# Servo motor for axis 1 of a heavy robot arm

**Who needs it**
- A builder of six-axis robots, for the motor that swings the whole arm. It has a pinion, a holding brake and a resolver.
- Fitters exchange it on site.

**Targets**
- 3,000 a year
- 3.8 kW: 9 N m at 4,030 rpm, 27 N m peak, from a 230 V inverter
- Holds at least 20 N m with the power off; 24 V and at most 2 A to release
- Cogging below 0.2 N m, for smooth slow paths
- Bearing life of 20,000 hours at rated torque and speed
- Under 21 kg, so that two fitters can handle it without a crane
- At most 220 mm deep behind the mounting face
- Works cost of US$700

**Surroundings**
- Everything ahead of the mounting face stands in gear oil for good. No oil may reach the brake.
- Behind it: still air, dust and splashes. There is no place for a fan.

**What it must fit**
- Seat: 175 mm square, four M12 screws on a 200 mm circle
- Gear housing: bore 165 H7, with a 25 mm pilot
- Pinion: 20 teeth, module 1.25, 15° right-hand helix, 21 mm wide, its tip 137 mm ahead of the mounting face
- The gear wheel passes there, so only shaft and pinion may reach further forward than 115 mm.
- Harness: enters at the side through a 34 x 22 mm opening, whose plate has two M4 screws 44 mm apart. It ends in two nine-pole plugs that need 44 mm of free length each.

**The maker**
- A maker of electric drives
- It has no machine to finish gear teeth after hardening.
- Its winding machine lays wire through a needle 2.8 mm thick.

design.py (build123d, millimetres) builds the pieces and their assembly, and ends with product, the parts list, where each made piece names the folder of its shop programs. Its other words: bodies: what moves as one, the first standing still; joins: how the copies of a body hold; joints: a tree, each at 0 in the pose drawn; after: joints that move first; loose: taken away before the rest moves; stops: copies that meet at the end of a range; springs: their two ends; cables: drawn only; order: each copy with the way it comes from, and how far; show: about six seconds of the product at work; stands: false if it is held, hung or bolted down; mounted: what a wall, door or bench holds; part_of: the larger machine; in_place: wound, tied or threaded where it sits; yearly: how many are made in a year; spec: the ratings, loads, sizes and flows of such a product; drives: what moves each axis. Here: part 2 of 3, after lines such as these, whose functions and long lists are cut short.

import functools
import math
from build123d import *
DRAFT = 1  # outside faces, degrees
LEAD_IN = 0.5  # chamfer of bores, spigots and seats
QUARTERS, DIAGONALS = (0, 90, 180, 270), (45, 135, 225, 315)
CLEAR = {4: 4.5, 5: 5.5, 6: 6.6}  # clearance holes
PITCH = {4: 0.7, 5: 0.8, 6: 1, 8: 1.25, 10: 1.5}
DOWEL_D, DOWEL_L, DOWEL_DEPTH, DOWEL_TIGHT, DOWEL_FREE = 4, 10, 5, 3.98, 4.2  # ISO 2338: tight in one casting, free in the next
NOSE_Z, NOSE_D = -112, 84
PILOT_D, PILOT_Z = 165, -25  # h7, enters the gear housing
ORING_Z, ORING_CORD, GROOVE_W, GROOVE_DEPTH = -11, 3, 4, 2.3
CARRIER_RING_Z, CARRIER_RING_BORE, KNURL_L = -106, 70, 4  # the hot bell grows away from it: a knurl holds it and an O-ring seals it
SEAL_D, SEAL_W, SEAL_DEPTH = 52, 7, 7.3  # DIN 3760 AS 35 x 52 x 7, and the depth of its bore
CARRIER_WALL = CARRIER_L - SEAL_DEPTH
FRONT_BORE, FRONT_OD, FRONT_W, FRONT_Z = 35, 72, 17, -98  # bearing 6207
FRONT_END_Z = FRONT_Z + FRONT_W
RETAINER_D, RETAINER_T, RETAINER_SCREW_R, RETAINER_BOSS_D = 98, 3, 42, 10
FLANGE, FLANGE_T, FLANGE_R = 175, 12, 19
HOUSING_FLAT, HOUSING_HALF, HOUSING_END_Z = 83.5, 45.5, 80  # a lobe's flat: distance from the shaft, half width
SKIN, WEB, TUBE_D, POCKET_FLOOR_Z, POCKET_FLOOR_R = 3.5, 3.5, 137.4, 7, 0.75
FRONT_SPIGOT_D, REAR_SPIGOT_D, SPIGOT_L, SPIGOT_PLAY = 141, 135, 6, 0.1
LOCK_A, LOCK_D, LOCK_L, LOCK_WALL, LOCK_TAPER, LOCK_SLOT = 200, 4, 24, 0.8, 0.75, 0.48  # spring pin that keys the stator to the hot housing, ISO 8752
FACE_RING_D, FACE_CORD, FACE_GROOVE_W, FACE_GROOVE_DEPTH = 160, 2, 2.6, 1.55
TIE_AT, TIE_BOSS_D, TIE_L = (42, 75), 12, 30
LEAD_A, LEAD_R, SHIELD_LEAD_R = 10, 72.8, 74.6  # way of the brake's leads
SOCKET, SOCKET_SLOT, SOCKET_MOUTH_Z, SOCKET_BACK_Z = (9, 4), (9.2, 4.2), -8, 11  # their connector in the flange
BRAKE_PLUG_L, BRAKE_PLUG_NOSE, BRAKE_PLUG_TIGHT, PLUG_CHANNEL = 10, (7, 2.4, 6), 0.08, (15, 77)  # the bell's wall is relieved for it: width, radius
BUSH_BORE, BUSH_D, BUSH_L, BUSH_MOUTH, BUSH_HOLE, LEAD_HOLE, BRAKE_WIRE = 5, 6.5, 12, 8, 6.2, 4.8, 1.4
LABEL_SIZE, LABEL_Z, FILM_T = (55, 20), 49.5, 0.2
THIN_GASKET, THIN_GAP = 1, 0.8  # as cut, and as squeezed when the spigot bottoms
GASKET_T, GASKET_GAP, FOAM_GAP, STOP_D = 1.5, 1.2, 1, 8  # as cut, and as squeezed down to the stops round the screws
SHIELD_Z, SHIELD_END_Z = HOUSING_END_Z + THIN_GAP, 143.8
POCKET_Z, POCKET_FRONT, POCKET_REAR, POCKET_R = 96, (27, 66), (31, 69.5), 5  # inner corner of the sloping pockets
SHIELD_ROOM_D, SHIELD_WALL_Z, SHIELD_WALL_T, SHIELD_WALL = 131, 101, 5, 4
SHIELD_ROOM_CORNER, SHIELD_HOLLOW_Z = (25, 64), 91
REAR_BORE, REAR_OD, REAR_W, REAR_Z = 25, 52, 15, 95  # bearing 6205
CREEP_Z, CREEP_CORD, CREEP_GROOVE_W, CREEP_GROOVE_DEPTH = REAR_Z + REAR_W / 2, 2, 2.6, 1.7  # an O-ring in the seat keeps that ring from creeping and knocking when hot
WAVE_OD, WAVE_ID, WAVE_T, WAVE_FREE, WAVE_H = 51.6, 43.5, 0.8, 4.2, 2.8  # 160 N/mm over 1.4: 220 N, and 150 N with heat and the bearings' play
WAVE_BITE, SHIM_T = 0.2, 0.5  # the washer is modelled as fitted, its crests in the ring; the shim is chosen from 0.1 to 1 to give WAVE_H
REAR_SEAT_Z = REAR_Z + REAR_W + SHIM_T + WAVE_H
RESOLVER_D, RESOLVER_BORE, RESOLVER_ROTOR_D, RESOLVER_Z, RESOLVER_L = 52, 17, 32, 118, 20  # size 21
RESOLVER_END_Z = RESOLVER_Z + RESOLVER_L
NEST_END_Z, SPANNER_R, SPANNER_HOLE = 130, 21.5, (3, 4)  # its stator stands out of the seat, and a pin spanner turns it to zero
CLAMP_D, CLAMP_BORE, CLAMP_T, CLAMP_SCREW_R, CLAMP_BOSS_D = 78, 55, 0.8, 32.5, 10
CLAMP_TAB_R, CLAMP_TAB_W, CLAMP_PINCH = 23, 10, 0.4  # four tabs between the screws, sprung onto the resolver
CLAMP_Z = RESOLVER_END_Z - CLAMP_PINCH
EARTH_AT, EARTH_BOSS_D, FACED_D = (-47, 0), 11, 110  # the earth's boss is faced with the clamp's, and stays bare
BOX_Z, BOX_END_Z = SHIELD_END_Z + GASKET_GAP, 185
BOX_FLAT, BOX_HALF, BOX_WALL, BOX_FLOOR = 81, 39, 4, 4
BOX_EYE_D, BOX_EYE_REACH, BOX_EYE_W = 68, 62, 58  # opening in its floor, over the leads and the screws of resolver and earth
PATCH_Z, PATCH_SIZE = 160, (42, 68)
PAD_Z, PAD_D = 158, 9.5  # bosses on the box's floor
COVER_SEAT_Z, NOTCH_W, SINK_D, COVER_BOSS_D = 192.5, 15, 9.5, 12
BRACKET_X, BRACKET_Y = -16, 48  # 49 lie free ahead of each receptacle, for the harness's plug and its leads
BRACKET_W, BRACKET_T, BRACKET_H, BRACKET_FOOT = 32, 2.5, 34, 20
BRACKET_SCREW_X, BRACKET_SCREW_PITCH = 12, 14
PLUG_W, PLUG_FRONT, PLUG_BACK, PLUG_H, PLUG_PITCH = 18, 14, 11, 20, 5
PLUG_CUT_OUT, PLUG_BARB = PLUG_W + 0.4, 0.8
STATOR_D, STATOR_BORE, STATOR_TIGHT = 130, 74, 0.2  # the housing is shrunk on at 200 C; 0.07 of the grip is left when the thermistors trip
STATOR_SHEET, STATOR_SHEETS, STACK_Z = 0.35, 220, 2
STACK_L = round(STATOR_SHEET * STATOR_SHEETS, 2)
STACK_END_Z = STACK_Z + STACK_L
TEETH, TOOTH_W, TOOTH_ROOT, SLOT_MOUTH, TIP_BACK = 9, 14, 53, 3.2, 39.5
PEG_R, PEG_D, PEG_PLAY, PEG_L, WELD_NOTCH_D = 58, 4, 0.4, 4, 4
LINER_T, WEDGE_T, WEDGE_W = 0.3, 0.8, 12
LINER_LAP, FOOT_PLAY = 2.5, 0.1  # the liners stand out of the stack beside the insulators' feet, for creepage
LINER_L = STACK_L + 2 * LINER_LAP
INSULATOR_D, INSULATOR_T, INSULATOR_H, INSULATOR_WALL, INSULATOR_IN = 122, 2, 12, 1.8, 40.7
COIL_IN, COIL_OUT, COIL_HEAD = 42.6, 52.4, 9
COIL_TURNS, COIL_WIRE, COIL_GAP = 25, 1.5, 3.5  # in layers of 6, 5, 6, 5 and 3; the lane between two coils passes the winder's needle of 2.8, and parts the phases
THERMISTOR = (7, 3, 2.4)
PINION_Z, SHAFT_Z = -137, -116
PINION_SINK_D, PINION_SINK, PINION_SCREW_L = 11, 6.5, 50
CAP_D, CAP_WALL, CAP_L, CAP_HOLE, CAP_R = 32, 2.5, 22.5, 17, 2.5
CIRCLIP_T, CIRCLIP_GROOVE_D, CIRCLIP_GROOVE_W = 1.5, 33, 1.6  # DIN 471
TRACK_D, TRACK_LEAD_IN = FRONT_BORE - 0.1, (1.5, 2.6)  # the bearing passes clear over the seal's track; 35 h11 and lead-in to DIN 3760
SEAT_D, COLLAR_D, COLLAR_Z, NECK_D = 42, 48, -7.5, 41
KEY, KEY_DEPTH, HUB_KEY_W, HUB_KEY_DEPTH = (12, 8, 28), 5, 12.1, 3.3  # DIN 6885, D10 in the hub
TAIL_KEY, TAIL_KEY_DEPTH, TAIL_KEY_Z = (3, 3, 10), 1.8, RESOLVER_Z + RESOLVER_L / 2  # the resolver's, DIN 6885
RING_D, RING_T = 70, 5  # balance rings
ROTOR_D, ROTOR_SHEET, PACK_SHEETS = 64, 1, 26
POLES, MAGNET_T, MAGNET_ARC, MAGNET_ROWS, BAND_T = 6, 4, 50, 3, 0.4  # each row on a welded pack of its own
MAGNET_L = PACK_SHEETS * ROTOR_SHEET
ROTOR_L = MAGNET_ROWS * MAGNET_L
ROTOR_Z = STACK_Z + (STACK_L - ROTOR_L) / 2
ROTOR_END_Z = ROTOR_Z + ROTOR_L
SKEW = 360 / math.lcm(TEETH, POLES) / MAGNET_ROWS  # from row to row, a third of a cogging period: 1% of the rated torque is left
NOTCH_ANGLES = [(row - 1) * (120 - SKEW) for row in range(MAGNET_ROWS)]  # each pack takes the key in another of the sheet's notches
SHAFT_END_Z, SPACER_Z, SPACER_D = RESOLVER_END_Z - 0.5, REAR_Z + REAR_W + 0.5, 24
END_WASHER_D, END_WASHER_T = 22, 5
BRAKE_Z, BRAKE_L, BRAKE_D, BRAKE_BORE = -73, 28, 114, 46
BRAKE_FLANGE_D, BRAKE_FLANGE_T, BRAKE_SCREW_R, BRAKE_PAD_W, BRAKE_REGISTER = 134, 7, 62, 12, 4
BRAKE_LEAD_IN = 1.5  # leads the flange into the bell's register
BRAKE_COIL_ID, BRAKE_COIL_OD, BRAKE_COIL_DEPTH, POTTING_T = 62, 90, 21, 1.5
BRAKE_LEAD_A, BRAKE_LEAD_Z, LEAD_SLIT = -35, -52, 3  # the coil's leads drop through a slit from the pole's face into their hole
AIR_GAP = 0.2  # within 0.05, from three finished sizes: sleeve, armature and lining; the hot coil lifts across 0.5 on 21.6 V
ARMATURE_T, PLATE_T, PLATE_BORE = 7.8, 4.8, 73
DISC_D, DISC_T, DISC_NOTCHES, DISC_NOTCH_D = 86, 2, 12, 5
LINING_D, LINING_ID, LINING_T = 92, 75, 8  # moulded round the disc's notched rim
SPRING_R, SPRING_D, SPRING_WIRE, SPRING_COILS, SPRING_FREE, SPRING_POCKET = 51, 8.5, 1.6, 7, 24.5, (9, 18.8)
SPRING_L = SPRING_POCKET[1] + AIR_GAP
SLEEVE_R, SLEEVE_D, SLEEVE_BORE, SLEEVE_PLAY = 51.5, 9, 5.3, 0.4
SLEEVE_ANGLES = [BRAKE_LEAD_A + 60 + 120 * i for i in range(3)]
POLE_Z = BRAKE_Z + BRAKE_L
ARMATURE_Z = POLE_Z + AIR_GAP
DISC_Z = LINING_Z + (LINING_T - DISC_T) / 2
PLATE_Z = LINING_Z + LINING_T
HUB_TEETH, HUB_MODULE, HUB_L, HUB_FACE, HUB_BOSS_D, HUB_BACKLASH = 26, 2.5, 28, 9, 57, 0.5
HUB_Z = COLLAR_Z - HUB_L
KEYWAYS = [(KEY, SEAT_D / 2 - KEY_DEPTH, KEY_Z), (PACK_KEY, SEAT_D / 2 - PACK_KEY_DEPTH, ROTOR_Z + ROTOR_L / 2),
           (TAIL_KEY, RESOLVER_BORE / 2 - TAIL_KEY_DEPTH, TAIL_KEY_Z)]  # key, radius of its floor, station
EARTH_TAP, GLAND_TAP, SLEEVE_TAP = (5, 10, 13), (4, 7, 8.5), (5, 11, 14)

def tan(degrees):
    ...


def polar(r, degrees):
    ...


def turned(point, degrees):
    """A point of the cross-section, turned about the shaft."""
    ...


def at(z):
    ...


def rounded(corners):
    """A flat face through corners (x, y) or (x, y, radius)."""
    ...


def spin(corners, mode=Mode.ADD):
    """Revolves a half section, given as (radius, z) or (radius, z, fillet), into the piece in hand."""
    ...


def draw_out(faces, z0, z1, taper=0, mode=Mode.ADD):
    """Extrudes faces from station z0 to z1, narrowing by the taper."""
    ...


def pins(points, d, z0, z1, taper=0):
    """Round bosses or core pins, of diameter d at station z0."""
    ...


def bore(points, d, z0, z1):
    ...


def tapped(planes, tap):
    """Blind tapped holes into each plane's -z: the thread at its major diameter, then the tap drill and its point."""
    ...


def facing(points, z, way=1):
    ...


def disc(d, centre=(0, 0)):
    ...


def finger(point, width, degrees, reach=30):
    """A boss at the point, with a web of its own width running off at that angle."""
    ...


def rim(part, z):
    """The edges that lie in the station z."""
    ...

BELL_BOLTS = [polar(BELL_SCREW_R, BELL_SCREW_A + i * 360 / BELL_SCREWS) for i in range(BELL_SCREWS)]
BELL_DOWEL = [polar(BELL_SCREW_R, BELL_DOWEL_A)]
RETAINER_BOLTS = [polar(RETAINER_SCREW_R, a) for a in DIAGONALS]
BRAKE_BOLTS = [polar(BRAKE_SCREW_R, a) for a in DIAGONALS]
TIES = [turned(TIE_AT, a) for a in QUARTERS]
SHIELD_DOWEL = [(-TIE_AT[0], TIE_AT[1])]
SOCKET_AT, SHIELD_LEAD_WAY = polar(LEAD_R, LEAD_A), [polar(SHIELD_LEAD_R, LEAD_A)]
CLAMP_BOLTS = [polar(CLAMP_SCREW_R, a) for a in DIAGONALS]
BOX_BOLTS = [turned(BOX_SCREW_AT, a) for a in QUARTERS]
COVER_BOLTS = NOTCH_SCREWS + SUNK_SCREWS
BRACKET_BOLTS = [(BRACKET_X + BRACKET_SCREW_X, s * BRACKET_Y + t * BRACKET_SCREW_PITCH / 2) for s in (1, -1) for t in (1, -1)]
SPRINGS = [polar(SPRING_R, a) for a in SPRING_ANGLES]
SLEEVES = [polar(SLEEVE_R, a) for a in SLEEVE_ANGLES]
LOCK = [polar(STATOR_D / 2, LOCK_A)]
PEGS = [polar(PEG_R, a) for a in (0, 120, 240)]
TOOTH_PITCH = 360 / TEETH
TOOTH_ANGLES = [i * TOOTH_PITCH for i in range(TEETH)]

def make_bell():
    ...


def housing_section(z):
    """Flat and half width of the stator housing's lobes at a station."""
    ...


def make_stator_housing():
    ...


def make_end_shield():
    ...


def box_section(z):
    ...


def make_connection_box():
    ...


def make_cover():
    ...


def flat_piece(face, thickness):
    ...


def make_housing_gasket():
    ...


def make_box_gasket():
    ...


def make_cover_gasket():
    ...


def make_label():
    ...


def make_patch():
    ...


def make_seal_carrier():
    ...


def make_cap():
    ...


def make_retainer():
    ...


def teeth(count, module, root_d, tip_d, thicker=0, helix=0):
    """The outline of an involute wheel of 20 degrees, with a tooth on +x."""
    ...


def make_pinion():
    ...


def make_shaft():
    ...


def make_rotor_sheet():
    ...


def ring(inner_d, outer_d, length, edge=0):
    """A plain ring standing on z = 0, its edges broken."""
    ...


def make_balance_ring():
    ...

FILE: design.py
def make_resolver_spacer():
    return ring(RESOLVER_BORE + 0.1, SPACER_D, RESOLVER_Z - SPACER_Z, 0.3)


def make_end_washer():
    return ring(CLEAR[6], END_WASHER_D, END_WASHER_T)


def make_magnet():
    with BuildPart() as magnet:
        with BuildSketch(Plane.XZ.rotated((0, 0, -MAGNET_ARC / 2))):
            with Locations((ROTOR_D / 2, 0)):
                Rectangle(MAGNET_T, MAGNET_L, align=Align.MIN)
        revolve(axis=Axis.Z, revolution_arc=MAGNET_ARC)
    return magnet.part


def make_rotor_band():
    return ring(ROTOR_D + 2 * MAGNET_T, ROTOR_D + 2 * (MAGNET_T + BAND_T), ROTOR_L)


# ---- Stator

HALF_PITCH = TOOTH_PITCH / 2
SLOT_TIP_R, SLOT_ROOT_R, SLOT_MIDDLE_R = 0.7, 1, 3


def slot_side(inset=0):
    """One side of the slot on +x: a point of the flank for a given x, the root corner, and the middle of the floor."""
    flank, floor = TOOTH_W / 2 + inset, TOOTH_ROOT - inset
    c, s = polar(1, HALF_PITCH)
    return lambda x: (x, (x * s - flank) / c), (floor * c + flank * s, floor * s - flank * c), (floor / c, 0)


def slot_corners():
    flank, root, middle = slot_side()
    side = [(STATOR_BORE / 2 - 2, SLOT_MOUTH / 2, 0), (TIP_BACK, SLOT_MOUTH / 2, 0.4), (*flank(TIP_BACK), SLOT_TIP_R), (*root, SLOT_ROOT_R)]
    return [(x, -y, r) for x, y, r in side] + [(*middle, SLOT_MIDDLE_R)] + side[::-1]


def make_stator_sheet():
    with BuildPart() as sheet:
        with BuildSketch():
            Circle(STATOR_D / 2)
            Circle(STATOR_BORE / 2, mode=Mode.SUBTRACT)
            with PolarLocations(0, TEETH, HALF_PITCH):
                add(rounded(slot_corners()), mode=Mode.SUBTRACT)
            with Locations(PEGS):  # for the stacking pins, then the insulators' pegs
                Circle(PEG_D / 2, mode=Mode.SUBTRACT)
            with PolarLocations(STATOR_D / 2, 3, 2 * HALF_PITCH):  # grooves for the welds
                Circle(WELD_NOTCH_D / 2, mode=Mode.SUBTRACT)
            with Locations(LOCK):
                Circle(LOCK_D / 2, mode=Mode.SUBTRACT)
        extrude(amount=STATOR_SHEET)
    return sheet.part


def liner_line(inset=0):
    """The liner's way round the slot, from behind one tooth tip to behind the other."""
    flank, root, middle = slot_side(inset)
    side = [(TIP_BACK + inset, SLOT_MOUTH / 2 + 1, 0), (*flank(TIP_BACK + inset), SLOT_TIP_R - inset), (*root, SLOT_ROOT_R - inset)]
    return [(x, -y, r) for x, y, r in side] + [(*middle, SLOT_MIDDLE_R - inset)] + side[::-1]


def make_slot_liner():
    return flat_piece(rounded(liner_line() + liner_line(LINER_T)[::-1]), LINER_L)


def make_slot_wedge():
    with BuildPart() as wedge:
        with BuildSketch():
            RectangleRounded(STACK_L, WEDGE_W, 1.5)
        extrude(amount=WEDGE_T)
    return wedge.part


def make_insulator():
    def nonagon(floor):
        return rounded([polar(floor / polar(1, HALF_PITCH)[0], a + HALF_PITCH) for a in TOOTH_ANGLES])

    cover_w, floor, heel = TOOTH_W + 2 * LINER_T, TOOTH_ROOT - LINER_T, TOOTH_ROOT + FOOT_PLAY
    with BuildPart() as tooth:
        with BuildSketch(Plane.YZ.offset(INSULATOR_IN + 0.5)) as section:
            Trapezoid(cover_w, INSULATOR_T, 87, align=(Align.CENTER, Align.MIN))
            fillet(section.vertices().group_by(Axis.Y)[-1], 1.2)
        extrude(amount=floor - INSULATOR_IN)
        with BuildSketch(Pos(heel + INSULATOR_WALL, 0)):  # its foot, cored out
            Rectangle(heel + INSULATOR_WALL - INSULATOR_IN, TOOTH_W - 2 * FOOT_PLAY, align=(Align.MAX, Align.CENTER))
            offset(amount=-INSULATOR_WALL, mode=Mode.SUBTRACT)
        extrude(amount=-LINER_LAP)
        for start in (INSULATOR_IN, floor + 0.2):  # the walls that keep the coil's head
            draw_out(Face.make_rect(INSULATOR_WALL, cover_w + 9, Plane((start + INSULATOR_WALL / 2, 0, 0))), 0, INSULATOR_H, DRAFT)
    with BuildPart() as insulator:
        draw_out(disc(INSULATOR_D), 0, INSULATOR_T, 2)
        draw_out(nonagon(floor), 0, INSULATOR_T, -2, Mode.SUBTRACT)
        with PolarLocations(0, TEETH):
            add(tooth.part)
        draw_out(nonagon(heel + INSULATOR_WALL) - nonagon(heel), 0, -LINER_LAP)
        add(pins(PEGS, PEG_D - PEG_PLAY, 0, -LINER_LAP - PEG_L, DRAFT / 2))
    return insulator.part


def make_coil():
    """The turns round the tooth on +x, drawn as their envelope"""
    core_l = LINER_L + 2 * INSULATOR_T
    with BuildPart() as coil:
        for x in (COIL_IN, COIL_OUT):
            with BuildSketch(Plane.YZ.offset(x)):
                RectangleRounded(2 * x * tan(HALF_PITCH) - COIL_GAP, core_l + 2 * COIL_HEAD, COIL_HEAD)
        loft(ruled=True)
        fillet(coil.edges().filter_by(Plane.YZ), 1.5)
        with BuildSketch(Plane.YZ):
            RectangleRounded(TOOTH_W + 2 * LINER_T, core_l, 1)
        extrude(amount=STATOR_D, mode=Mode.SUBTRACT)
    return coil.part


def make_thermistor():
    with BuildPart() as thermistor:
        Box(*THERMISTOR, align=(Align.CENTER, Align.CENTER, Align.MIN))
        fillet(thermistor.edges().group_by(Axis.Z)[-1], 1)
    return thermistor.part


# ---- Brake

def make_magnet_body():
    flange, outer, eye = BRAKE_FLANGE_D / 2, BRAKE_D / 2, BRAKE_BORE / 2
    with BuildPart() as body:
        spin([(eye, BRAKE_Z), (flange - BRAKE_LEAD_IN, BRAKE_Z), (flange, BRAKE_Z + BRAKE_LEAD_IN), (flange, BRAKE_Z + BRAKE_FLANGE_T), (outer, BRAKE_Z + BRAKE_FLANGE_T, 0.4),
              (outer, POLE_Z - LEAD_IN), (outer - LEAD_IN, POLE_Z), (eye + LEAD_IN, POLE_Z), (eye, POLE_Z - LEAD_IN)])
        draw_out(disc(BRAKE_COIL_OD) - disc(BRAKE_COIL_ID), POLE_Z, POLE_Z - BRAKE_COIL_DEPTH, mode=Mode.SUBTRACT)
        bore(SPRINGS, SPRING_POCKET[0], POLE_Z, POLE_Z - SPRING_POCKET[1])
        bore(BRAKE_BOLTS, CLEAR[5], BRAKE_Z, BRAKE_Z + BRAKE_FLANGE_T)
        tapped(facing(SLEEVES, POLE_Z), SLEEVE_TAP)
        pole_w = (BRAKE_D - BRAKE_COIL_OD) / 2
        with Locations(Plane((*polar(outer, BRAKE_LEAD_A), BRAKE_LEAD_Z), z_dir=(*polar(1, BRAKE_LEAD_A), 0))):
            CounterSinkHole(BUSH_HOLE / 2, BUSH_HOLE / 2 + LEAD_IN, pole_w + 2, 90)
        draw_out(Face.make_rect(pole_w + 4, LEAD_SLIT, Plane((outer - pole_w / 2, 0, 0))).rotate(Axis.Z, BRAKE_LEAD_A), POLE_Z, BRAKE_LEAD_Z, mode=Mode.SUBTRACT)
    return body.part


BRAKE_COIL_L = BRAKE_COIL_DEPTH - POTTING_T - 0.5


def make_brake_coil():
    return ring(BRAKE_COIL_ID + 1, BRAKE_COIL_OD - 1, BRAKE_COIL_L, 0.5)


def make_potting():
    return ring(BRAKE_COIL_ID, BRAKE_COIL_OD, POTTING_T)


def make_armature():
    with BuildPart() as armature:
        with BuildSketch():
            Circle(BRAKE_D / 2)
            Circle(BRAKE_BORE / 2, mode=Mode.SUBTRACT)
            add([finger(p, SLEEVE_D + SLEEVE_PLAY, a) for p, a in zip(SLEEVES, SLEEVE_ANGLES)], mode=Mode.SUBTRACT)
        extrude(amount=ARMATURE_T)
    return armature.part


def make_backing_plate():
    with BuildPart() as plate:
        with BuildSketch():
            Circle(BRAKE_D / 2)
            Circle(PLATE_BORE / 2, mode=Mode.SUBTRACT)
            with Locations(SLEEVES):
                Circle(CLEAR[5] / 2, mode=Mode.SUBTRACT)
        extrude(amount=PLATE_T)
    return plate.part


def make_brake_sleeve():
    return ring(SLEEVE_BORE, SLEEVE_D, PLATE_Z - POLE_Z)


def make_brake_spring():
    return ring(SPRING_D - 2 * SPRING_WIRE, SPRING_D, SPRING_L)


def make_brake_disc():
    pitch_d = HUB_TEETH * HUB_MODULE
    spline = teeth(HUB_TEETH, HUB_MODULE, pitch_d - 1.5 * HUB_MODULE, pitch_d + 2.3 * HUB_MODULE)
    with BuildPart() as plate:
        with BuildSketch():
            Circle(DISC_D / 2)
            add(spline, mode=Mode.SUBTRACT)
            with PolarLocations(DISC_D / 2, DISC_NOTCHES):  # key the lining to it
                Circle(DISC_NOTCH_D / 2, mode=Mode.SUBTRACT)
        extrude(amount=DISC_T)
    return plate.part


def make_brake_lining(stock=0):
    """About the disc, which stands on z = 0."""
    inner, outer, middle, reach = LINING_ID / 2, LINING_D / 2, DISC_T / 2, LINING_T / 2 + stock
    draft, steel = reach * tan(2), make_brake_disc()
    with BuildPart() as lining:
        spin([(inner + draft, middle - reach), (outer - draft, middle - reach), (outer, middle), (outer - draft, middle + reach), (inner + draft, middle + reach), (inner, middle)])
        add(steel, mode=Mode.SUBTRACT)
    return lining.part


def make_brake_hub():
    pitch_d, eye, boss = HUB_TEETH * HUB_MODULE, SEAT_D / 2, HUB_BOSS_D / 2
    tip = pitch_d / 2 + HUB_MODULE
    with BuildPart() as hub:
        draw_out(teeth(HUB_TEETH, HUB_MODULE, pitch_d - 2.5 * HUB_MODULE, 2 * tip, -HUB_BACKLASH), HUB_Z, HUB_Z + HUB_FACE)
        spin([(tip - 2, HUB_Z - 1), (tip + 1, HUB_Z - 1), (tip + 1, HUB_Z + 2)], Mode.SUBTRACT)  # leads it into the disc
        spin([(0, HUB_Z + HUB_FACE), (boss, HUB_Z + HUB_FACE), (boss, COLLAR_Z - LEAD_IN), (boss - LEAD_IN, COLLAR_Z), (0, COLLAR_Z)])
        spin([(0, HUB_Z), (eye, HUB_Z), (eye, COLLAR_Z - 1), (eye + 1, COLLAR_Z), (0, COLLAR_Z)], Mode.SUBTRACT)
        draw_out(Face.make_rect(eye + HUB_KEY_DEPTH, HUB_KEY_W, Plane(((eye + HUB_KEY_DEPTH) / 2, 0, 0))), HUB_Z, COLLAR_Z, mode=Mode.SUBTRACT)
    return hub.part


# ---- Resolver and plugs

def make_resolver_clamp():
    with BuildPart() as clamp:
        with BuildSketch():
            Circle(CLAMP_D / 2)
            Circle(CLAMP_BORE / 2, mode=Mode.SUBTRACT)
            with PolarLocations(CLAMP_TAB_R, 4):
                RectangleRounded(CLAMP_TAB_W, CLAMP_TAB_W, 2, align=(Align.MIN, Align.CENTER))
            with Locations(CLAMP_BOLTS):
                Circle(CLEAR[4] / 2, mode=Mode.SUBTRACT)
        extrude(amount=CLAMP_T)
    return clamp.part


def make_resolver_stator():
    with BuildPart() as stator:
        add(ring(RESOLVER_ROTOR_D + 0.8, RESOLVER_D, RESOLVER_L, 0.5))
        bore([polar(SPANNER_R, a) for a in DIAGONALS[::2]], SPANNER_HOLE[0], RESOLVER_L, RESOLVER_L - SPANNER_HOLE[1])
    return stator.part


def make_resolver_rotor():
    with BuildPart() as rotor:
        add(ring(RESOLVER_BORE, RESOLVER_ROTOR_D, RESOLVER_L, 0.5))
        with Locations((RESOLVER_BORE / 2 + 1.4, 0, 0)):
            Box(TAIL_KEY[1], TAIL_KEY[0] + 0.02, RESOLVER_L, align=(Align.MAX, Align.CENTER, Align.MIN), mode=Mode.SUBTRACT)
    return rotor.part


def make_plug_bracket():
    t = BRACKET_T
    section = rounded([(BRACKET_FOOT, 0), (BRACKET_FOOT, t), (0, t, t), (0, BRACKET_H), (-t, BRACKET_H), (-t, 0, 2 * t)])
    with BuildPart() as bracket:
        extrude(Plane.XZ * section, amount=BRACKET_W / 2, both=True)
        bore([(BRACKET_SCREW_X, s * BRACKET_SCREW_PITCH / 2) for s in (1, -1)], CLEAR[4], 0, t)
        with BuildSketch(Plane.YZ):
            with Locations((0, PLUG_H)):
                RectangleRounded(PLUG_CUT_OUT, PLUG_CUT_OUT, 0.8)
        extrude(amount=-t, mode=Mode.SUBTRACT)
    return bracket.part


def make_plug(key=1):
    """A nine-pole panel receptacle; its flange bears on z = 0, and two sprung latches catch behind the panel."""
    half, latch = PLUG_W / 2, -BRACKET_T - 0.2
    with BuildPart() as plug:
        with BuildSketch(at(-PLUG_BACK)):
            RectangleRounded(PLUG_W, PLUG_W, 1)
        extrude(amount=PLUG_BACK + PLUG_FRONT)
        with BuildSketch():
            RectangleRounded(PLUG_W + 4, PLUG_W + 4, 1)
        extrude(amount=1.5)
        for s in (1, -1):
            extrude(Plane.XZ * rounded([(s * half, latch), (s * (half + PLUG_BARB), latch), (s * half, latch - 5)]), amount=2.5, both=True)
        with BuildSketch(at(PLUG_FRONT)):
            RectangleRounded(PLUG_W - 2.4, PLUG_W - 2.4, 0.6)
            with Locations((key * PLUG_PITCH / 2, half - 1.2)):  # the key
                Rectangle(1.6, 2, mode=Mode.SUBTRACT)
            with GridLocations(PLUG_PITCH, PLUG_PITCH, 3, 3):
                Circle(1, mode=Mode.SUBTRACT)
        extrude(amount=3 - PLUG_FRONT, mode=Mode.SUBTRACT)
    return plug.part


def make_power_plug():
    return make_plug(1)


def make_signal_plug():
    return make_plug(-1)


def brake_plug_nose(tight=0):
    """One cut corner keys it."""
    u, v = BRAKE_PLUG_NOSE[0] / 2, (BRAKE_PLUG_NOSE[1] + tight) / 2
    return rounded([(-u, -v, 0.5), (u, -v, 0.5), (u, 0), (u - v, v), (-u, v, 0.5)])


def make_brake_socket():
    """Its collar bears on the mounting face, and two latches catch behind the flange."""
    half, latch = SOCKET[0] / 2, POCKET_FLOOR_Z + 0.2
    with BuildPart() as socket:
        with BuildSketch(at(SOCKET_MOUTH_Z)):
            SlotOverall(*SOCKET)
        extrude(amount=SOCKET_BACK_Z - SOCKET_MOUTH_Z)
        with BuildSketch():
            RectangleRounded(SOCKET[0] + 3, SOCKET[1], 0.5)
        extrude(amount=-1.5)
        for s in (1, -1):
            extrude(Plane.XZ * rounded([(s * (half - 0.5), latch), (s * (half + 0.6), latch), (s * (half - 0.5), SOCKET_BACK_Z)]), amount=0.8, both=True)
        draw_out(brake_plug_nose(), SOCKET_MOUTH_Z, SOCKET_MOUTH_Z + BRAKE_PLUG_NOSE[2] + 0.5, mode=Mode.SUBTRACT)
    return socket.part


def make_brake_plug():
    with BuildPart() as plug:
        with BuildSketch(at(SOCKET_MOUTH_Z)):
            SlotOverall(*SOCKET)
        extrude(amount=-BRAKE_PLUG_L)
        draw_out(brake_plug_nose(BRAKE_PLUG_TIGHT), SOCKET_MOUTH_Z, SOCKET_MOUTH_Z + BRAKE_PLUG_NOSE[2])
        chamfer(rim(plug.part, SOCKET_MOUTH_Z + BRAKE_PLUG_NOSE[2]), 0.3)
    return plug.part


# ---- Standard parts

def socket_screw(d, length):
    """ISO 4762."""
    head, key = {4: (7, 3), 5: (8.5, 4), 6: (10, 5)}[d]
    with BuildPart() as screw:
        spin([(0, -length), (d / 2 - 0.6 * PITCH[d], -length), (d / 2, 0.6 * PITCH[d] - length), (d / 2, 0), (head / 2, 0), (head / 2, 0.9 * d), (head / 2 - 0.1 * d, d), (0, d)])
        with BuildSketch(at(d)):
            RegularPolygon(key / 2, 6, major_radius=False)
        extrude(amount=-0.55 * d, mode=Mode.SUBTRACT)
    return screw.part


def dowel():
    with BuildPart() as pin:
        Cylinder(DOWEL_D / 2, DOWEL_L, align=(Align.CENTER, Align.CENTER, Align.MIN))
        chamfer(pin.edges().filter_by(GeomType.CIRCLE), 0.4)
    return pin.part


def bearing(bore_d, outer_d, width):
    """Inner ring with its track, and outer ring with two seals and the balls, drawn as their envelope"""
    track, ball = (bore_d + outer_d) / 4, 0.15 * (outer_d - bore_d)
    land = bore_d + 0.32 * (outer_d - bore_d)
    with BuildPart() as inner:
        add(ring(bore_d, land, width, 0.3))
        with Locations((0, 0, width / 2)):
            Torus(track, ball + 0.02, mode=Mode.SUBTRACT)
    with BuildPart() as outer:
        add(ring(4 * track - land, outer_d, width, 0.3))
        for z in (0.4, width - 1.2):
            draw_out(disc(4 * track - land + 1) - disc(land + 0.4), z, z + 0.8)
        with Locations((0, 0, width / 2)):
            Torus(track, ball)
    return inner.part, outer.part


def o_ring(bore_d, cord):
    with BuildPart() as seal:
        Torus((bore_d + cord) / 2, cord / 2)
    return seal.part


def shaft_seal():
    """Air side on z = 0; the sprung lip faces the oil at +z."""
    r, h, w = FRONT_BORE / 2, (SEAL_D - FRONT_BORE) / 2, SEAL_W
    case = [(0.93, 0), (1, 0.1), (1, 0.9), (0.93, 1), (0.76, 1), (0.72, 0.95), (0.72, 0.28)]
    lips = [(0.3, 0.28), (0.25, 0.42), (0.3, 0.56), (0.4, 0.6), (0.4, 0.72), (0.3, 0.76), (0.36, 0.88), (0.23, 0.95), (0, 0.72), (0.205, 0.28), (0.2, 0.18), (0, 0.1), (0, 0.04), (0.22, 0)]
    with BuildPart() as seal:
        spin([(r + a * h, b * w) for a, b in case] + [(TRACK_D / 2 + a * w, b * w) for a, b in lips])
    return seal.part


def circlip():
    inner, width, lug, gap = CIRCLIP_GROOVE_D / 2, 3.9, 5.6, 5
    with BuildPart() as clip:
        with BuildSketch():
            with Locations((0, 0.2 * width)):
                Circle(inner + 0.8 * width)
            Rectangle(3 * gap, inner + lug, align=(Align.CENTER, Align.MAX))
            Circle(inner + lug, mode=Mode.INTERSECT)
            Circle(inner, mode=Mode.SUBTRACT)
            Rectangle(gap, inner + 2 * lug, align=(Align.CENTER, Align.MAX), mode=Mode.SUBTRACT)
            with Locations((-gap, -inner - 2.5), (gap, -inner - 2.5)):
                Circle(1.25, mode=Mode.SUBTRACT)
        extrude(amount=CIRCLIP_T)
    return clip.part


def parallel_key(width, height, length):
    with BuildPart() as key:
        with BuildSketch():
            SlotOverall(length, width)
        extrude(amount=height)
        chamfer(key.edges().filter_by(Plane.XY), height / 16)
    return key.part


def spring_pin():
    """Runs down from z = 0; its slot faces -y, along the load."""
    with BuildPart() as pin:
        with Locations((0, 0, -LOCK_L / 2)):
            Cylinder(LOCK_D / 2, LOCK_L)
            chamfer(pin.edges().filter_by(GeomType.CIRCLE), LOCK_TAPER, 0.5 * LOCK_WALL)
            Cylinder(LOCK_D / 2 - LOCK_WALL, LOCK_L, mode=Mode.SUBTRACT)
        with Locations((0, -LOCK_D / 2, -LOCK_L / 2)):
            Box(LOCK_SLOT, LOCK_D, LOCK_L, mode=Mode.SUBTRACT)
    return pin.part


def wave_washer():
    def crest_line(d):
        wave = (WAVE_H + WAVE_BITE - WAVE_T) / 2
        return Edge.make_spline([(*polar(d / 2, a), wave + polar(wave, 3 * a)[0]) for a in range(0, 360, 10)], periodic=True)

    with BuildPart() as washer:
        extrude(Face.make_surface_from_curves(crest_line(WAVE_ID), crest_line(WAVE_OD)), amount=WAVE_T, dir=(0, 0, 1))
    return washer.part


LUG_T, LUG_REACH, LOCK_WASHER = 0.8, 11.3, (5.6, 9.2, 1.2)

def lock_washer():
    with BuildPart() as washer:
        add(ring(*LOCK_WASHER))
        with Locations(Location((LOCK_WASHER[1] / 2, 0, LOCK_WASHER[2] / 2), (30, 0, 0))):  # the slanting split
            Box(LOCK_WASHER[1] / 2, 0.3, 4 * LOCK_WASHER[2], mode=Mode.SUBTRACT)
    return washer.part


def earth_lug():
    with BuildPart() as lug:
        with BuildSketch():
            Circle(4.75)
            Rectangle(7.1, 3.4, align=(Align.MIN, Align.CENTER))
            Circle(2.65, mode=Mode.SUBTRACT)
        extrude(amount=LUG_T)
        with BuildSketch(Plane.YZ.offset(LUG_REACH)):
            with Locations((0, 2)):
                Circle(2)
                Circle(2 - LUG_T, mode=Mode.SUBTRACT)
        extrude(amount=-4.8)
    return lug.part


# ---- Assembly: the shaft lies along x, with the flange's lower edge on the floor

MOTOR = Location(Plane((0, 0, FLANGE / 2), x_dir=(0, 1, 0), z_dir=(1, 0, 0)))
OVER = Rot(180, 0, 0)
HEAD_Z = STACK_END_Z + LINER_LAP + INSULATOR_T + COIL_HEAD  # top of the coils' rear heads
HEAD_R = (COIL_IN + COIL_OUT) / 2
LEAD_TEETH = (-1, 0, 1)  # the first coil of each phase
POLE_ANGLES = [i * 360 / POLES for i in range(POLES)]


def on(z, point=(0, 0), turn=0):
    return MOTOR * Pos(*point, z) * Rot(0, 0, turn)


def on_flat(section, z):
    """On the far lobe's flat, which leans by the draft."""
    return MOTOR * Location(Plane((section(z)[0], 0, z), x_dir=(-tan(DRAFT), 0, 1), z_dir=(1, 0, tan(DRAFT))))


def plug_place(side):
    return MOTOR * Location(Plane((BRACKET_X, side * BRACKET_Y, PAD_Z + PLUG_H), x_dir=(0, 1, 0), z_dir=(1, 0, 0)))


if __name__ == "__main__":
    stator_sheet, rotor_sheet, magnet, coil, liner, wedge = make_stator_sheet(), make_rotor_sheet(), make_magnet(), make_coil(), make_slot_liner(), make_slot_wedge()
    insulator, balance_ring, bracket, pin, thermistor = make_insulator(), make_balance_ring(), make_plug_bracket(), dowel(), make_thermistor()
    spring, sleeve, bush = make_brake_spring(), make_brake_sleeve(), ring(BUSH_BORE, BUSH_D, BUSH_L)
    front_inner, front_outer = bearing(FRONT_BORE, FRONT_OD, FRONT_W)
    rear_inner, rear_outer = bearing(REAR_BORE, REAR_OD, REAR_W)
    hub_key, pack_key, resolver_key = (on(z, (r, 0)) * Rot(0, 90, 0) * parallel_key(*key) for key, r, z in KEYWAYS)
    m4x8, m4x10, m5x16, m5x30, m6x30 = socket_screw(4, 8), socket_screw(4, 10), socket_screw(5, 16), socket_screw(5, 30), socket_screw(6, TIE_L)
    assembly = Compound(children=[
        MOTOR * make_stator_housing(),  # Stator housing-1
        MOTOR * make_bell(),  # Bell-1
        MOTOR * make_end_shield(),  # End shield-1
        MOTOR * make_connection_box(),  # Connection box-1
        MOTOR * make_cover(),  # Cover-1
        MOTOR * make_seal_carrier(),  # Seal carrier-1
        on(NOSE_Z + CARRIER_WALL + SEAL_W) * OVER * shaft_seal(),  # Shaft seal-1
        on(CARRIER_RING_Z) * o_ring(CARRIER_RING_BORE + 0.5, FACE_CORD),  # Carrier O-ring-1
        on(ORING_Z) * o_ring(PILOT_D - 5, ORING_CORD),  # Pilot O-ring-1
        on(FACE_GROOVE_DEPTH / 2) * o_ring(FACE_RING_D - FACE_CORD, FACE_CORD),  # Bell O-ring-1
        on(HOUSING_END_Z + (THIN_GAP - THIN_GASKET) / 2) * make_housing_gasket(),  # Housing gasket-1
        on(SHIELD_END_Z + (GASKET_GAP - GASKET_T) / 2) * make_box_gasket(),  # Box gasket-1
        on(BOX_END_Z + (FOAM_GAP - GASKET_T) / 2) * make_cover_gasket(),  # Cover gasket-1
        on_flat(housing_section, LABEL_Z) * make_label(),  # Label-1
        on_flat(box_section, PATCH_Z) * make_patch(),  # Patch-1
        *[on(z - DOWEL_DEPTH, p) * pin for z, p in ((0, BELL_DOWEL[0]), (HOUSING_END_Z, SHIELD_DOWEL[0]))],  # Dowel
        *[on(POCKET_FLOOR_Z, p) * m5x16 for p in BELL_BOLTS],  # Bell screw
        *[on(POCKET_Z, p) * m6x30 for p in TIES],  # Housing screw
        *[on(BOX_Z + BOX_FLOOR, p) * m5x16 for p in BOX_BOLTS],  # Box screw
        *[on(COVER_SEAT_Z, p) * m5x16 for p in COVER_BOLTS],  # Cover screw
        on(FRONT_Z) * front_outer,  # Front bearing outer-1
        on(FRONT_Z) * front_inner,  # Front bearing inner-1
        on(FRONT_END_Z) * make_retainer(),  # Bearing retainer-1
        *[on(FRONT_END_Z + RETAINER_T, p) * m4x10 for p in RETAINER_BOLTS],  # Retainer screw
        on(FRONT_Z - CIRCLIP_T) * circlip(),  # Circlip-1
        on(REAR_Z) * rear_outer,  # Rear bearing outer-1
        on(REAR_Z) * rear_inner,  # Rear bearing inner-1
        on(CREEP_Z) * o_ring(REAR_OD + CREEP_GROOVE_DEPTH - CREEP_CORD, CREEP_CORD),  # Bearing O-ring-1
        on(REAR_Z + REAR_W - WAVE_BITE) * wave_washer(),  # Wave washer-1
        on(REAR_SEAT_Z - SHIM_T) * ring(WAVE_ID, WAVE_OD, SHIM_T),  # Shim-1
        *[on(STACK_Z + i * STATOR_SHEET) * stator_sheet for i in range(STATOR_SHEETS)],  # Stator sheet
        on(-SPIGOT_L, LOCK[0], LOCK_A) * OVER * spring_pin(),  # Stator pin-1
        *[place * insulator for place in (on(STACK_Z - LINER_LAP) * OVER, on(STACK_END_Z + LINER_LAP))],  # End insulator
        *[on(STACK_Z - LINER_LAP, turn=a + HALF_PITCH) * liner for a in TOOTH_ANGLES],  # Slot liner
        *[on(STACK_Z + STACK_L / 2, polar(TIP_BACK + LINER_T, a + HALF_PITCH), a + HALF_PITCH) * Rot(0, 90, 0) * wedge for a in TOOTH_ANGLES],  # Slot wedge
        *[on(STACK_Z + STACK_L / 2, turn=a) * coil for a in TOOTH_ANGLES],  # Coil
        *[on(HEAD_Z, polar(HEAD_R, TOOTH_ANGLES[k]), TOOTH_ANGLES[k]) * thermistor for k in LEAD_TEETH],  # Thermistor
        MOTOR * make_shaft(),  # Shaft-1
        MOTOR * make_pinion(),  # Pinion-1
        on(PINION_Z + PINION_SINK) * OVER * socket_screw(6, PINION_SCREW_L),  # Pinion screw-1
        MOTOR * make_cap(),  # Transport cap-1
        *[on(ROTOR_Z + row * MAGNET_L + i * ROTOR_SHEET, turn=-notch) * rotor_sheet for row, notch in enumerate(NOTCH_ANGLES) for i in range(PACK_SHEETS)],  # Rotor sheet
        *[on(z) * balance_ring for z in (ROTOR_Z - RING_T, ROTOR_END_Z)],  # Balance ring
        *[on(ROTOR_Z + row * MAGNET_L, turn=a + (row - 1) * SKEW) * magnet for row in range(MAGNET_ROWS) for a in POLE_ANGLES],  # Magnet
        on(ROTOR_Z) * make_rotor_band(),  # Rotor band-1
        hub_key,  # Key-1
        pack_key,  # Pack key-1
        resolver_key,  # Resolver key-1
        MOTOR * make_brake_hub(),  # Brake hub-1
        MOTOR * make_magnet_body(),  # Magnet body-1
        on(POLE_Z - BRAKE_COIL_DEPTH) * make_brake_coil(),  # Brake coil-1
        on(POLE_Z - BRAKE_COIL_DEPTH + BRAKE_COIL_L) * make_potting(),  # Potting-1
        *[on(ARMATURE_Z - SPRING_L, p) * spring for p in SPRINGS],  # Brake spring
        *[on(POLE_Z, p) * sleeve for p in SLEEVES],  # Brake sleeve
        on(ARMATURE_Z) * make_armature(),  # Armature-1
        on(DISC_Z) * make_brake_disc(),  # Brake disc-1
        on(DISC_Z) * make_brake_lining(),  # Brake lining-1
        on(PLATE_Z) * make_backing_plate(),  # Backing plate-1
        *[on(PLATE_Z + PLATE_T, p) * m5x30 for p in SLEEVES],  # Plate screw
        *[on(BRAKE_Z + BRAKE_FLANGE_T, p) * m5x16 for p in BRAKE_BOLTS],  # Brake screw
        on(BRAKE_LEAD_Z, polar(BRAKE_COIL_OD / 2, BRAKE_LEAD_A), BRAKE_LEAD_A) * Rot(0, 90, 0) * bush,  # Lead bush-1
        on(SHIELD_HOLLOW_Z, SHIELD_LEAD_WAY[0]) * bush,  # Lead bush-2
        on(0, SOCKET_AT, LEAD_A + 90) * make_brake_socket(),  # Brake socket-1
        on(0, SOCKET_AT, LEAD_A + 90) * make_brake_plug(),  # Brake plug-1
        on(SPACER_Z) * make_resolver_spacer(),  # Resolver spacer-1
        on(RESOLVER_Z) * make_resolver_rotor(),  # Resolver rotor-1
        on(RESOLVER_Z) * make_resolver_stator(),  # Resolver stator-1
        on(RESOLVER_END_Z) * make_end_washer(),  # End washer-1
        on(RESOLVER_END_Z + END_WASHER_T) * socket_screw(6, 16),  # End screw-1
        on(CLAMP_Z) * make_resolver_clamp(),  # Resolver clamp-1
        *[on(CLAMP_Z + CLAMP_T, p) * m4x8 for p in CLAMP_BOLTS],  # Clamp screw
        *[on(PAD_Z, (BRACKET_X, side * BRACKET_Y)) * bracket for side in (1, -1)],  # Plug bracket
        *[on(PAD_Z + BRACKET_T, p) * m4x10 for p in BRACKET_BOLTS],  # Bracket screw
        plug_place(1) * make_power_plug(),  # Power plug-1
        plug_place(-1) * make_signal_plug(),  # Signal plug-1
        on(CLAMP_Z, EARTH_AT, 90) * earth_lug(),  # Earth lug-1
        on(CLAMP_Z + LUG_T, EARTH_AT) * lock_washer(),  # Earth washer-1
        on(CLAMP_Z + LUG_T + LOCK_WASHER[2], EARTH_AT) * socket_screw(5, 10),  # Earth screw-1
    ])


# ---- Wiring

LANES = {k: HEAD_R - 2.7 * k for k in LEAD_TEETH}  # each phase keeps its own radius on the coils' heads
COIL_END_A, LEAD_BEND, PLUG_BACK_X = 7, 15, BRACKET_X - PLUG_BACK
LOOP_AT = (PLUG_BACK_X - 4, BRACKET_Y - 14)


def spot(x, y, z):
    """A point of the motor, in the product's frame."""
    return [round(z, 2), round(x, 2), round(y + FLANGE / 2, 2)]


def cable(d, colour, points):
    """A lead through those points of the motor, heading along the arc through each point and its neighbours."""
    spots = [Vector(*spot(*p)) for p in points]
    steps = [b - a for a, b in zip(spots, spots[1:])]
    ways = [steps[0], *(a / a.length ** 2 + b / b.length ** 2 for a, b in zip(steps, steps[1:])), steps[-1]]
    return {"d": d, "finish": f"{colour} plastic", "through": [["frame", list(p), list(w.normalized())] for p, w in zip(spots, ways)]}


def jumper(start, end, lane):
    """Over the coils' rear heads, from one angle to another."""
    count = math.ceil((end - start - 32) / 20)
    over = [(start + 16 + i * (end - start - 32) / count, 4) for i in range(count + 1)]
    return [(*polar(lane, a), HEAD_Z + h) for a, h in [(start, 0), (start + 7, 2.4), *over, (end - 7, 2.4), (end, 0)]]


def plug_pin(side, pin):
    """Height of pin 1 to 9 over the shaft, and its station."""
    return side * (BRACKET_Y + ((pin - 1) % 3 - 1) * PLUG_PITCH), PAD_Z + PLUG_H + ((pin - 1) // 3 - 1) * PLUG_PITCH


def into_plug(side, pin):
    """A half turn into the back of a plug."""
    y, z = plug_pin(side, pin)
    turn = [polar(abs(y) - LOOP_AT[1], a) for a in range(270, 89, -45)]
    return [(LOOP_AT[0] + u, side * (LOOP_AT[1] + v), z) for u, v in turn] + [(PLUG_BACK_X, y, z)]


def to_plug(point, side, pin):
    """Up through the floor of the box at that point, and across to a plug."""
    loop = into_plug(side, pin)
    start, goal, z = Vector(*point), Vector(LOOP_AT[0] + 8, loop[0][1] + (point[1] - loop[0][1]) * 0.06), loop[0][2]
    bend = [(start + (goal - start).normalized() * (LEAD_BEND + u), z - LEAD_BEND + v) for u, v in (polar(LEAD_BEND, a) for a in (180, 135, 90))]
    return [(*point, BOX_Z), *((p.X, p.Y, h) for p, h in bend), (goal.X, goal.Y, z), *loop]


def phase_lead(tooth, row):
    """Each phase has two leads, and a contact in each of the plug's first two rows."""
    point = polar(LANES[1], tooth * TOOTH_PITCH - (tooth or 1) * (COIL_END_A + 3.4 * row))
    return [(*point, HEAD_Z), (*point, RESOLVER_Z), *to_plug(point, 1, 2 - tooth + 3 * row)]


def thermistor_end(tooth, side):
    return [(*turned((HEAD_R + THERMISTOR[0] / 2 + reach, side * aside), tooth * TOOTH_PITCH), HEAD_Z + 1.6) for reach, aside in ((0, 0.7), (3, 0.9), (7, 3.5))]


def thermistor_lead(side):
    rise = [(*polar(r, side * a), HEAD_Z + h) for r, a, h in ((60, 38.5, 4), (58.5, 33, 5.8), (53.5, 28.5, 7), (51.5, 26.5, 11), (51.5, 26, 20))]
    if side > 0:  # crosses to its fellow behind the end shield's wall
        rise += [(*polar(52.5, a), HEAD_Z + h) for a, h in ((22, 26), (10, 29), (-6, 31), (-17, 35), (-21.5, 42), (-22, 48))]
    return [*thermistor_end(side, side)[:2], (*polar(57.5, side * 40.5), HEAD_Z + 2.4), *rise, *to_plug(rise[-1][:2], -1, 8 if side > 0 else 7)]


def brake_tail(side):
    """Out of the magnet body, and round it in a hairpin that lets the plug rise 40 out of the bell."""
    lane, aside, plug_z = BRAKE_D / 2 + 7, side * (BRAKE_WIRE / 2 + 0.05), SOCKET_MOUTH_Z - BRAKE_PLUG_L
    # radius, angle from the hole or from the socket, height over the hole, and heading along the wall
    out = [(BRAKE_COIL_OD / 2 - 0.5, 0, 0, 0), (BRAKE_D / 2, 0, 0, 0), (lane - 2, 1.9, 0, 0), (lane, 6.5, 0, 0), (lane, 25, 0, 0)]
    back = [(lane, 0, 0, 0), (lane, 14, 0, 0), (lane, 18.4, 2, 45), (lane, 20.3, 7, 90), (lane, 18.4, 12, 135), (lane + 0.5, 13, 14, 180), (lane + 3, 5, 16, 150), (LEAD_R - 1.5, 0.8, 22, 110),
            (LEAD_R, 0, 29, 90), (LEAD_R, 0, plug_z - BRAKE_LEAD_Z, 90)]
    way = [(r, start + a, h, polar(aside, heading + 90)) for start, run in ((BRAKE_LEAD_A, out), (LEAD_A, back)) for r, a, h, heading in run]
    return [(*turned((r, across), a), BRAKE_LEAD_Z + h + up) for r, a, h, (across, up) in way]


def brake_lead(side):
    """From the brake's socket through a cored passage of the housing and the end shield's bush."""
    way = [(LEAD_R, SOCKET_BACK_Z), (LEAD_R, SOCKET_BACK_Z + 12), (SHIELD_LEAD_R, HOUSING_END_Z - 12), (SHIELD_LEAD_R, SHIELD_Z + 4), (SHIELD_LEAD_R, SHIELD_HOLLOW_Z + BUSH_L),
           (SHIELD_LEAD_R - 0.3, SHIELD_WALL_Z + SHIELD_WALL_T + 2), (SHIELD_LEAD_R - 5, RESOLVER_Z + 1), (BOX_EYE_REACH - 4, RESOLVER_END_Z - 4)]
    aside = side * (BRAKE_WIRE / 2 + 0.05)
    return [(*turned((r, aside), LEAD_A), z) for r, z in way] + to_plug(turned((BOX_EYE_REACH - 6, 1.5 * aside), LEAD_A), 1, 7 if side > 0 else 8)


RESOLVER_Y = -(RESOLVER_ROTOR_D / 2 + CLAMP_TAB_R) / 2
RESOLVER_LEAD = [(0, RESOLVER_Y, RESOLVER_END_Z), (0, RESOLVER_Y, PAD_Z - 8), (0, RESOLVER_Y, PAD_Z + 2), (-5.3, RESOLVER_Y, PAD_Z + 15), (-18, RESOLVER_Y, PAD_Z + PLUG_H), *into_plug(-1, 5)]
EARTH_LEAD = [*((EARTH_AT[0], LUG_REACH + y, CLAMP_Z + h) for y, h in ((0, 2), (2, 2), (9.5, 5.2), (12.5, 13))), (-52, 24, PAD_Z + 8), (-54, 27, PAD_Z + 19), (-52.5, 35, PAD_Z + 24.5), *into_plug(1, 9)[-3:]]


def copies(name, count):
    return [f"{name}-{i + 1}" for i in range(count)]


def made(folder, material, finish, **more):
    return {"folder": folder, "material": material, "finish": finish, **more}


def bought(name, material, finish, grams, **more):
    return {"bought": name, "material": material, "finish": finish, "grams": grams, **more}


def put(names, way, travel):
    return {"put": [names] if isinstance(names, str) else names, "from": way, "travel": travel}


ORANGE, A356, A380 = "#f06e14 paint", "aluminium A356", "aluminium A380"
REAR, FRONT, FAR = [1, 0, 0], [-1, 0, 0], [0, 1, 0]
STATOR, ROTOR, MAGNETS = copies("Stator sheet", STATOR_SHEETS), copies("Rotor sheet", MAGNET_ROWS * PACK_SHEETS), copies("Magnet", POLES * MAGNET_ROWS)
PACKS, ROWS = ([names[row * count:(row + 1) * count] for row in range(MAGNET_ROWS)] for names, count in ((ROTOR, PACK_SHEETS), (MAGNETS, POLES)))
COILS, LINERS, WEDGES = copies("Coil", TEETH), copies("Slot liner", TEETH), copies("Slot wedge", TEETH)

product = {
    "name": "Robot axis servo motor with pinion, brake and resolver",
    "yearly": 3000,
    "part_of": "axis 1 gear housing of an industrial robot",
    "stands": False,
    "mounted": ["Stator housing-1"],
    "pieces": {
        "Stator housing": made("stator_housing", A356, ORANGE),
        "Bell": made("bell", A356, "aluminium"),
        "End shield": made("end_shield", A356, ORANGE),
        "Connection box": made("connection_box", A380, ORANGE),
        "Cover": made("cover", A380, ORANGE),
        "Seal carrier": made("seal_carrier", "free-cutting steel 11SMnPb30", "zinc steel"),
        "Housing gasket": made("housing_gasket", "silicone", "#d85a14 rubber"),
        "Box gasket": made("box_gasket", "silicone", "#d85a14 rubber"),
        "Cover gasket": made("cover_gasket", "foam", "black rubber"),  # closed-cell EPDM
        "Label": made("label", "PET", "white plastic"),
        "Patch": made("patch", "PET", "light grey plastic"),
        "Transport cap": made("transport_cap", "TPE", "#2c2e32 plastic"),
        "Bearing retainer": made("bearing_retainer", "structural steel S355", "zinc steel"),
        "Stator sheet": made("stator_sheet", "electrical steel M270-35A", "steel"),
        "End insulator": made("end_insulator", "PBT-GF30 V0", "#5fb0a0 plastic"),
        "Slot liner": made("slot_liner", "PET", "white plastic", flexible=True),  # liner and wedge are class B film, 130 C, at which the thermistors trip
        "Slot wedge": made("slot_wedge", "PET", "#d8c890 plastic"),
        "Shaft": made("shaft", "alloy steel 42CrMo4", "bright steel"),
        "Pinion": made("pinion", "case-hardening steel 16MnCr5", "steel"),
        "Rotor sheet": made("rotor_sheet", "steel DC01", "steel"),
        "Balance ring": made("balance_ring", "stainless steel 303", "stainless steel"),
        "Brake hub": made("brake_hub", "steel C45", "blackened steel"),
        "Magnet body": made("magnet_body", "mild steel S235", "zinc steel"),
        "Brake spring": made("brake_spring", "spring steel", "bright steel"),
        "Brake sleeve": made("brake_sleeve", "stainless steel 303", "stainless steel"),
        "Armature": made("armature", "mild steel S235", "blackened steel"),
        "Brake disc": made("brake_disc", "stainless steel 304", "stainless steel"),
        "Brake lining": made("brake_lining", "bakelite", "#5a4632 plastic"),  # a phenolic friction compound
        "Backing plate": made("backing_plate", "mild steel S235", "blackened steel"),
        "Resolver spacer": made("resolver_spacer", "stainless steel 303", "stainless steel"),
        "Resolver clamp": made("resolver_clamp", "stainless spring steel 301", "stainless steel", flexible=True),
        "End washer": made("end_washer", "steel C45", "blackened steel"),
        "Plug bracket": made("plug_bracket", "galvanised steel DX51D", "zinc steel"),
        # the maker winds the coils, the brake's coil and the band himself, from bought wire and tape
        "Coil": bought(f"enamelled copper wire {COIL_WIRE}, class H, {COIL_TURNS} turns wound on the tooth", "copper", "copper", 95),
        "Magnet": bought("NdFeB arc magnet N38UH, R32 x R36 x 50 deg x 26", "neodymium", "nickel", 23),
        "Rotor band": bought("resin-bonded glass tape 0.2 x 20, two layers", "glass fibre", "#c8c088 plastic", 13),
        "Thermistor": bought("PTC thermistor 130 C, DIN 44082", "ceramic", "blue plastic", 0.4),
        "Brake coil": bought("bonded copper coil 63 x 89 x 19, 24 V 35 W", "copper", "copper", 320),
        "Potting": bought("epoxy potting resin, class F", "epoxy", "black plastic", 8),
        "Resolver stator": bought("brushless pancake resolver size 21, bore 17, 7 V 10 kHz", "steel", "steel", 150),
        "Resolver rotor": bought("brushless pancake resolver size 21, bore 17, 7 V 10 kHz", "steel", "steel", 75),
        "Power plug": bought("9-pole panel receptacle, key A, 600 V 15 A, crimp contacts", "PA66", "white plastic", 14),
        "Signal plug": bought("9-pole panel receptacle, key B, 50 V 1 A, gilt crimp contacts", "PA66", "black plastic", 12),
        "Brake socket": bought("2-pole panel receptacle, keyed, 50 V 3 A, crimp contacts", "PA66", "red plastic", 0.9),
        "Brake plug": bought("2-pole cable plug, keyed, friction lock, 50 V 3 A, crimp contacts", "PA66", "red plastic", 0.6),
        "Lead bush": bought("silicone sleeving 5 x 6.5, cut 12 long", "silicone", "white rubber", 0.19),
        "Earth lug": bought("crimp ring terminal M5, bare, 1.5-2.5 mm2", "copper, tinned", "tin", 0.8),
        "Earth washer": bought("spring lock washer M5, DIN 127 B, 5.1 x 9.2 x 1.2", "zinc steel", "zinc steel", 0.36),
        "Stator pin": bought("slotted spring pin ISO 8752 4 x 24, heavy duty, 11.24 kN", "spring steel", "oiled spring steel", 1.4),
        "Front bearing outer": bought("deep groove ball bearing 6207-2RS1/C3, 35 x 72 x 17", "bearing steel", "bright steel", 205),  # its rubbing seals are a second bar between the oil and the brake
        "Front bearing inner": bought("deep groove ball bearing 6207-2RS1/C3, 35 x 72 x 17", "bearing steel", "bright steel", 85),
        "Rear bearing outer": bought("deep groove ball bearing 6205-2RZ/C3, 25 x 52 x 15", "bearing steel", "bright steel", 90),
        "Rear bearing inner": bought("deep groove ball bearing 6205-2RZ/C3, 25 x 52 x 15", "bearing steel", "bright steel", 38),
        "Wave washer": bought(f"wave spring washer for bearing 6205, 51.6 x 43.5 x 0.8, free height {WAVE_FREE}, 220 N at {WAVE_H}", "spring steel", "bright steel", 3.8, flexible=True),
        "Shim": bought("bearing shim ring 43.5 x 51.6 x 0.5, steel", "steel", "bright steel", 2.4),
        "Circlip": bought("shaft circlip DIN 471 35 x 1.5, groove 33 x 1.6", "spring steel", "blackened spring steel", 4, flexible=True),
        "Key": bought("parallel key DIN6885 A 12 x 8 x 28, steel C45", "steel C45", "bright steel", 19),
        "Pack key": bought("parallel key DIN6885 A 5 x 5 x 70, steel C45", "steel C45", "bright steel", 13.5),
        "Resolver key": bought("parallel key DIN6885 A 3 x 3 x 10, steel C45", "steel C45", "bright steel", 0.66),
        "Shaft seal": bought("rotary shaft seal 35 x 52 x 7, type AS, FKM", "rubber FKM", "brown rubber", 20),
        "Pilot O-ring": {"bought": "ORING 160x3", "material": "rubber NBR", "finish": "black rubber"},
        "Bell O-ring": {"bought": "ORING 158x2", "material": "rubber NBR", "finish": "black rubber"},
        "Carrier O-ring": {"bought": "ORING 70x2", "material": "rubber NBR", "finish": "black rubber"},
        "Bearing O-ring": {"bought": "ORING 52x2", "material": "rubber FKM", "finish": "brown rubber"},
        "Dowel": {"bought": "ISO2338 4x10"},
        # all screws but the cover's and the earth's are set with thread locker, which on the pinion's also keeps the oil out
        "Housing screw": {"bought": "ISO4762 M6x30", "finish": ORANGE},
        "Cover screw": {"bought": "ISO4762 M5x16", "finish": ORANGE},
        "Pinion screw": {"bought": "ISO4762 M6x50", "finish": "bright steel"},
        "End screw": {"bought": "ISO4762 M6x16"},
        "Plate screw": {"bought": "ISO4762 M5x30"},
        "Earth screw": {"bought": "ISO4762 M5x10"},
        "Clamp screw": {"bought": "ISO4762 M4x8"},
        **{name: {"bought": "ISO4762 M5x16"} for name in ("Bell screw", "Box screw", "Brake screw")},
        **{name: {"bought": "ISO4762 M4x10"} for name in ("Retainer screw", "Bracket screw")},
    },
    "bodies": {
        "frame": ["Stator housing-1"],
        "rotor": ["Shaft-1", "Pinion-1", "Pinion screw-1", "Front bearing inner-1", "Rear bearing inner-1", "Circlip-1", "Key-1", "Brake hub-1", "Rotor band-1", "Resolver spacer-1", "Resolver rotor-1",
                  "Pack key-1", "Resolver key-1", "End washer-1", "End screw-1", *copies("Balance ring", 2), *ROTOR, *MAGNETS],
        "armature": ["Armature-1"],
        "disc": ["Brake disc-1", "Brake lining-1"],
        "cap": ["Transport cap-1"],
    },
    "joins": [
        *[[a, b, "weld"] for a, b in zip(STATOR, STATOR[1:])],
        *[[sheet, "Stator housing-1", "press"] for sheet in STATOR],
        ["Stator pin-1", "Stator housing-1", "press"],
        *[[a, b, "weld"] for pack in PACKS for a, b in zip(pack, pack[1:])],
        *[[sheet, "Shaft-1", "press"] for sheet in ROTOR],
        # the impregnating resin bonds the whole winding
        ["End insulator-1", STATOR[0], "glue"], ["End insulator-2", STATOR[-1], "glue"],
        *[[liner, STATOR[0], "glue"] for liner in LINERS], *[[wedge, liner, "glue"] for wedge, liner in zip(WEDGES, LINERS)],
        *[[c, end, "glue"] for c in COILS for end in copies("End insulator", 2)],
        *[[t, COILS[k], "glue"] for t, k in zip(copies("Thermistor", 3), LEAD_TEETH)],
        *[[m, pack[PACK_SHEETS // 2], "glue"] for pack, row in zip(PACKS, ROWS) for m in row],
        *[["Rotor band-1", m, "glue"] for m in MAGNETS],
        *[[piece, "Shaft-1", "press"] for piece in ("Pinion-1", "Key-1", "Pack key-1", "Resolver key-1", "Brake hub-1", "Front bearing inner-1", "Rear bearing inner-1", *copies("Balance ring", 2))],
        ["Front bearing outer-1", "Bell-1", "press"], ["Seal carrier-1", "Bell-1", "press"], ["Shaft seal-1", "Seal carrier-1", "press"],
        ["Lead bush-1", "Magnet body-1", "press"], ["Lead bush-2", "End shield-1", "press"],
        ["Brake socket-1", "Stator housing-1", "snap"], ["Brake plug-1", "Brake socket-1", "press"],
        ["Dowel-1", "Bell-1", "press"], ["Dowel-2", "Stator housing-1", "press"],
        ["Brake coil-1", "Magnet body-1", "glue"], ["Potting-1", "Magnet body-1", "glue"],
        ["Brake lining-1", "Brake disc-1", "overmould"],
        ["Power plug-1", "Plug bracket-1", "snap"], ["Signal plug-1", "Plug bracket-2", "snap"],
        ["Label-1", "Stator housing-1", "glue"], ["Patch-1", "Connection box-1", "glue"],
    ],
    "joints": [
        {"name": "shaft", "type": "hinge", "on": "frame", "moves": "rotor", "at": spot(0, 0, FRONT_Z), "axis": REAR, "after": {"brake release": AIR_GAP}},
        {"name": "brake release", "type": "slide", "on": "frame", "moves": "armature", "at": spot(0, 0, ARMATURE_Z), "axis": FRONT, "range": [0, AIR_GAP]},
        {"name": "disc float", "type": "slide", "on": "rotor", "moves": "disc", "at": spot(0, 0, DISC_Z), "axis": FRONT, "range": [0, AIR_GAP], "after": {"brake release": AIR_GAP}},
        {"name": "cap", "type": "slide", "on": "rotor", "moves": "cap", "at": spot(0, 0, PINION_Z), "axis": FRONT, "range": [0, 2 * CAP_L], "loose": True},
    ],
    "stops": [
        {"joint": "brake release", "at": 0, "between": ["Armature-1", "Brake lining-1"]},
        {"joint": "brake release", "at": AIR_GAP, "between": ["Armature-1", "Magnet body-1"]},
        {"joint": "disc float", "at": 0, "between": ["Brake lining-1", "Backing plate-1"]},
        {"joint": "disc float", "at": AIR_GAP, "between": ["Brake lining-1", "Armature-1"]},
    ],
    "springs": [{"copy": name, "from": ["frame", spot(*p, ARMATURE_Z - SPRING_L)], "to": ["armature", spot(*p, ARMATURE_Z)]} for name, p in zip(copies("Brake spring", 6), SPRINGS)],
    "drives": [{"joint": "shaft", "by": ["Coil-1", "Magnet-1"], "rated": 9, "peak": 27, "speed": 4030 * 6, "brake": True}],
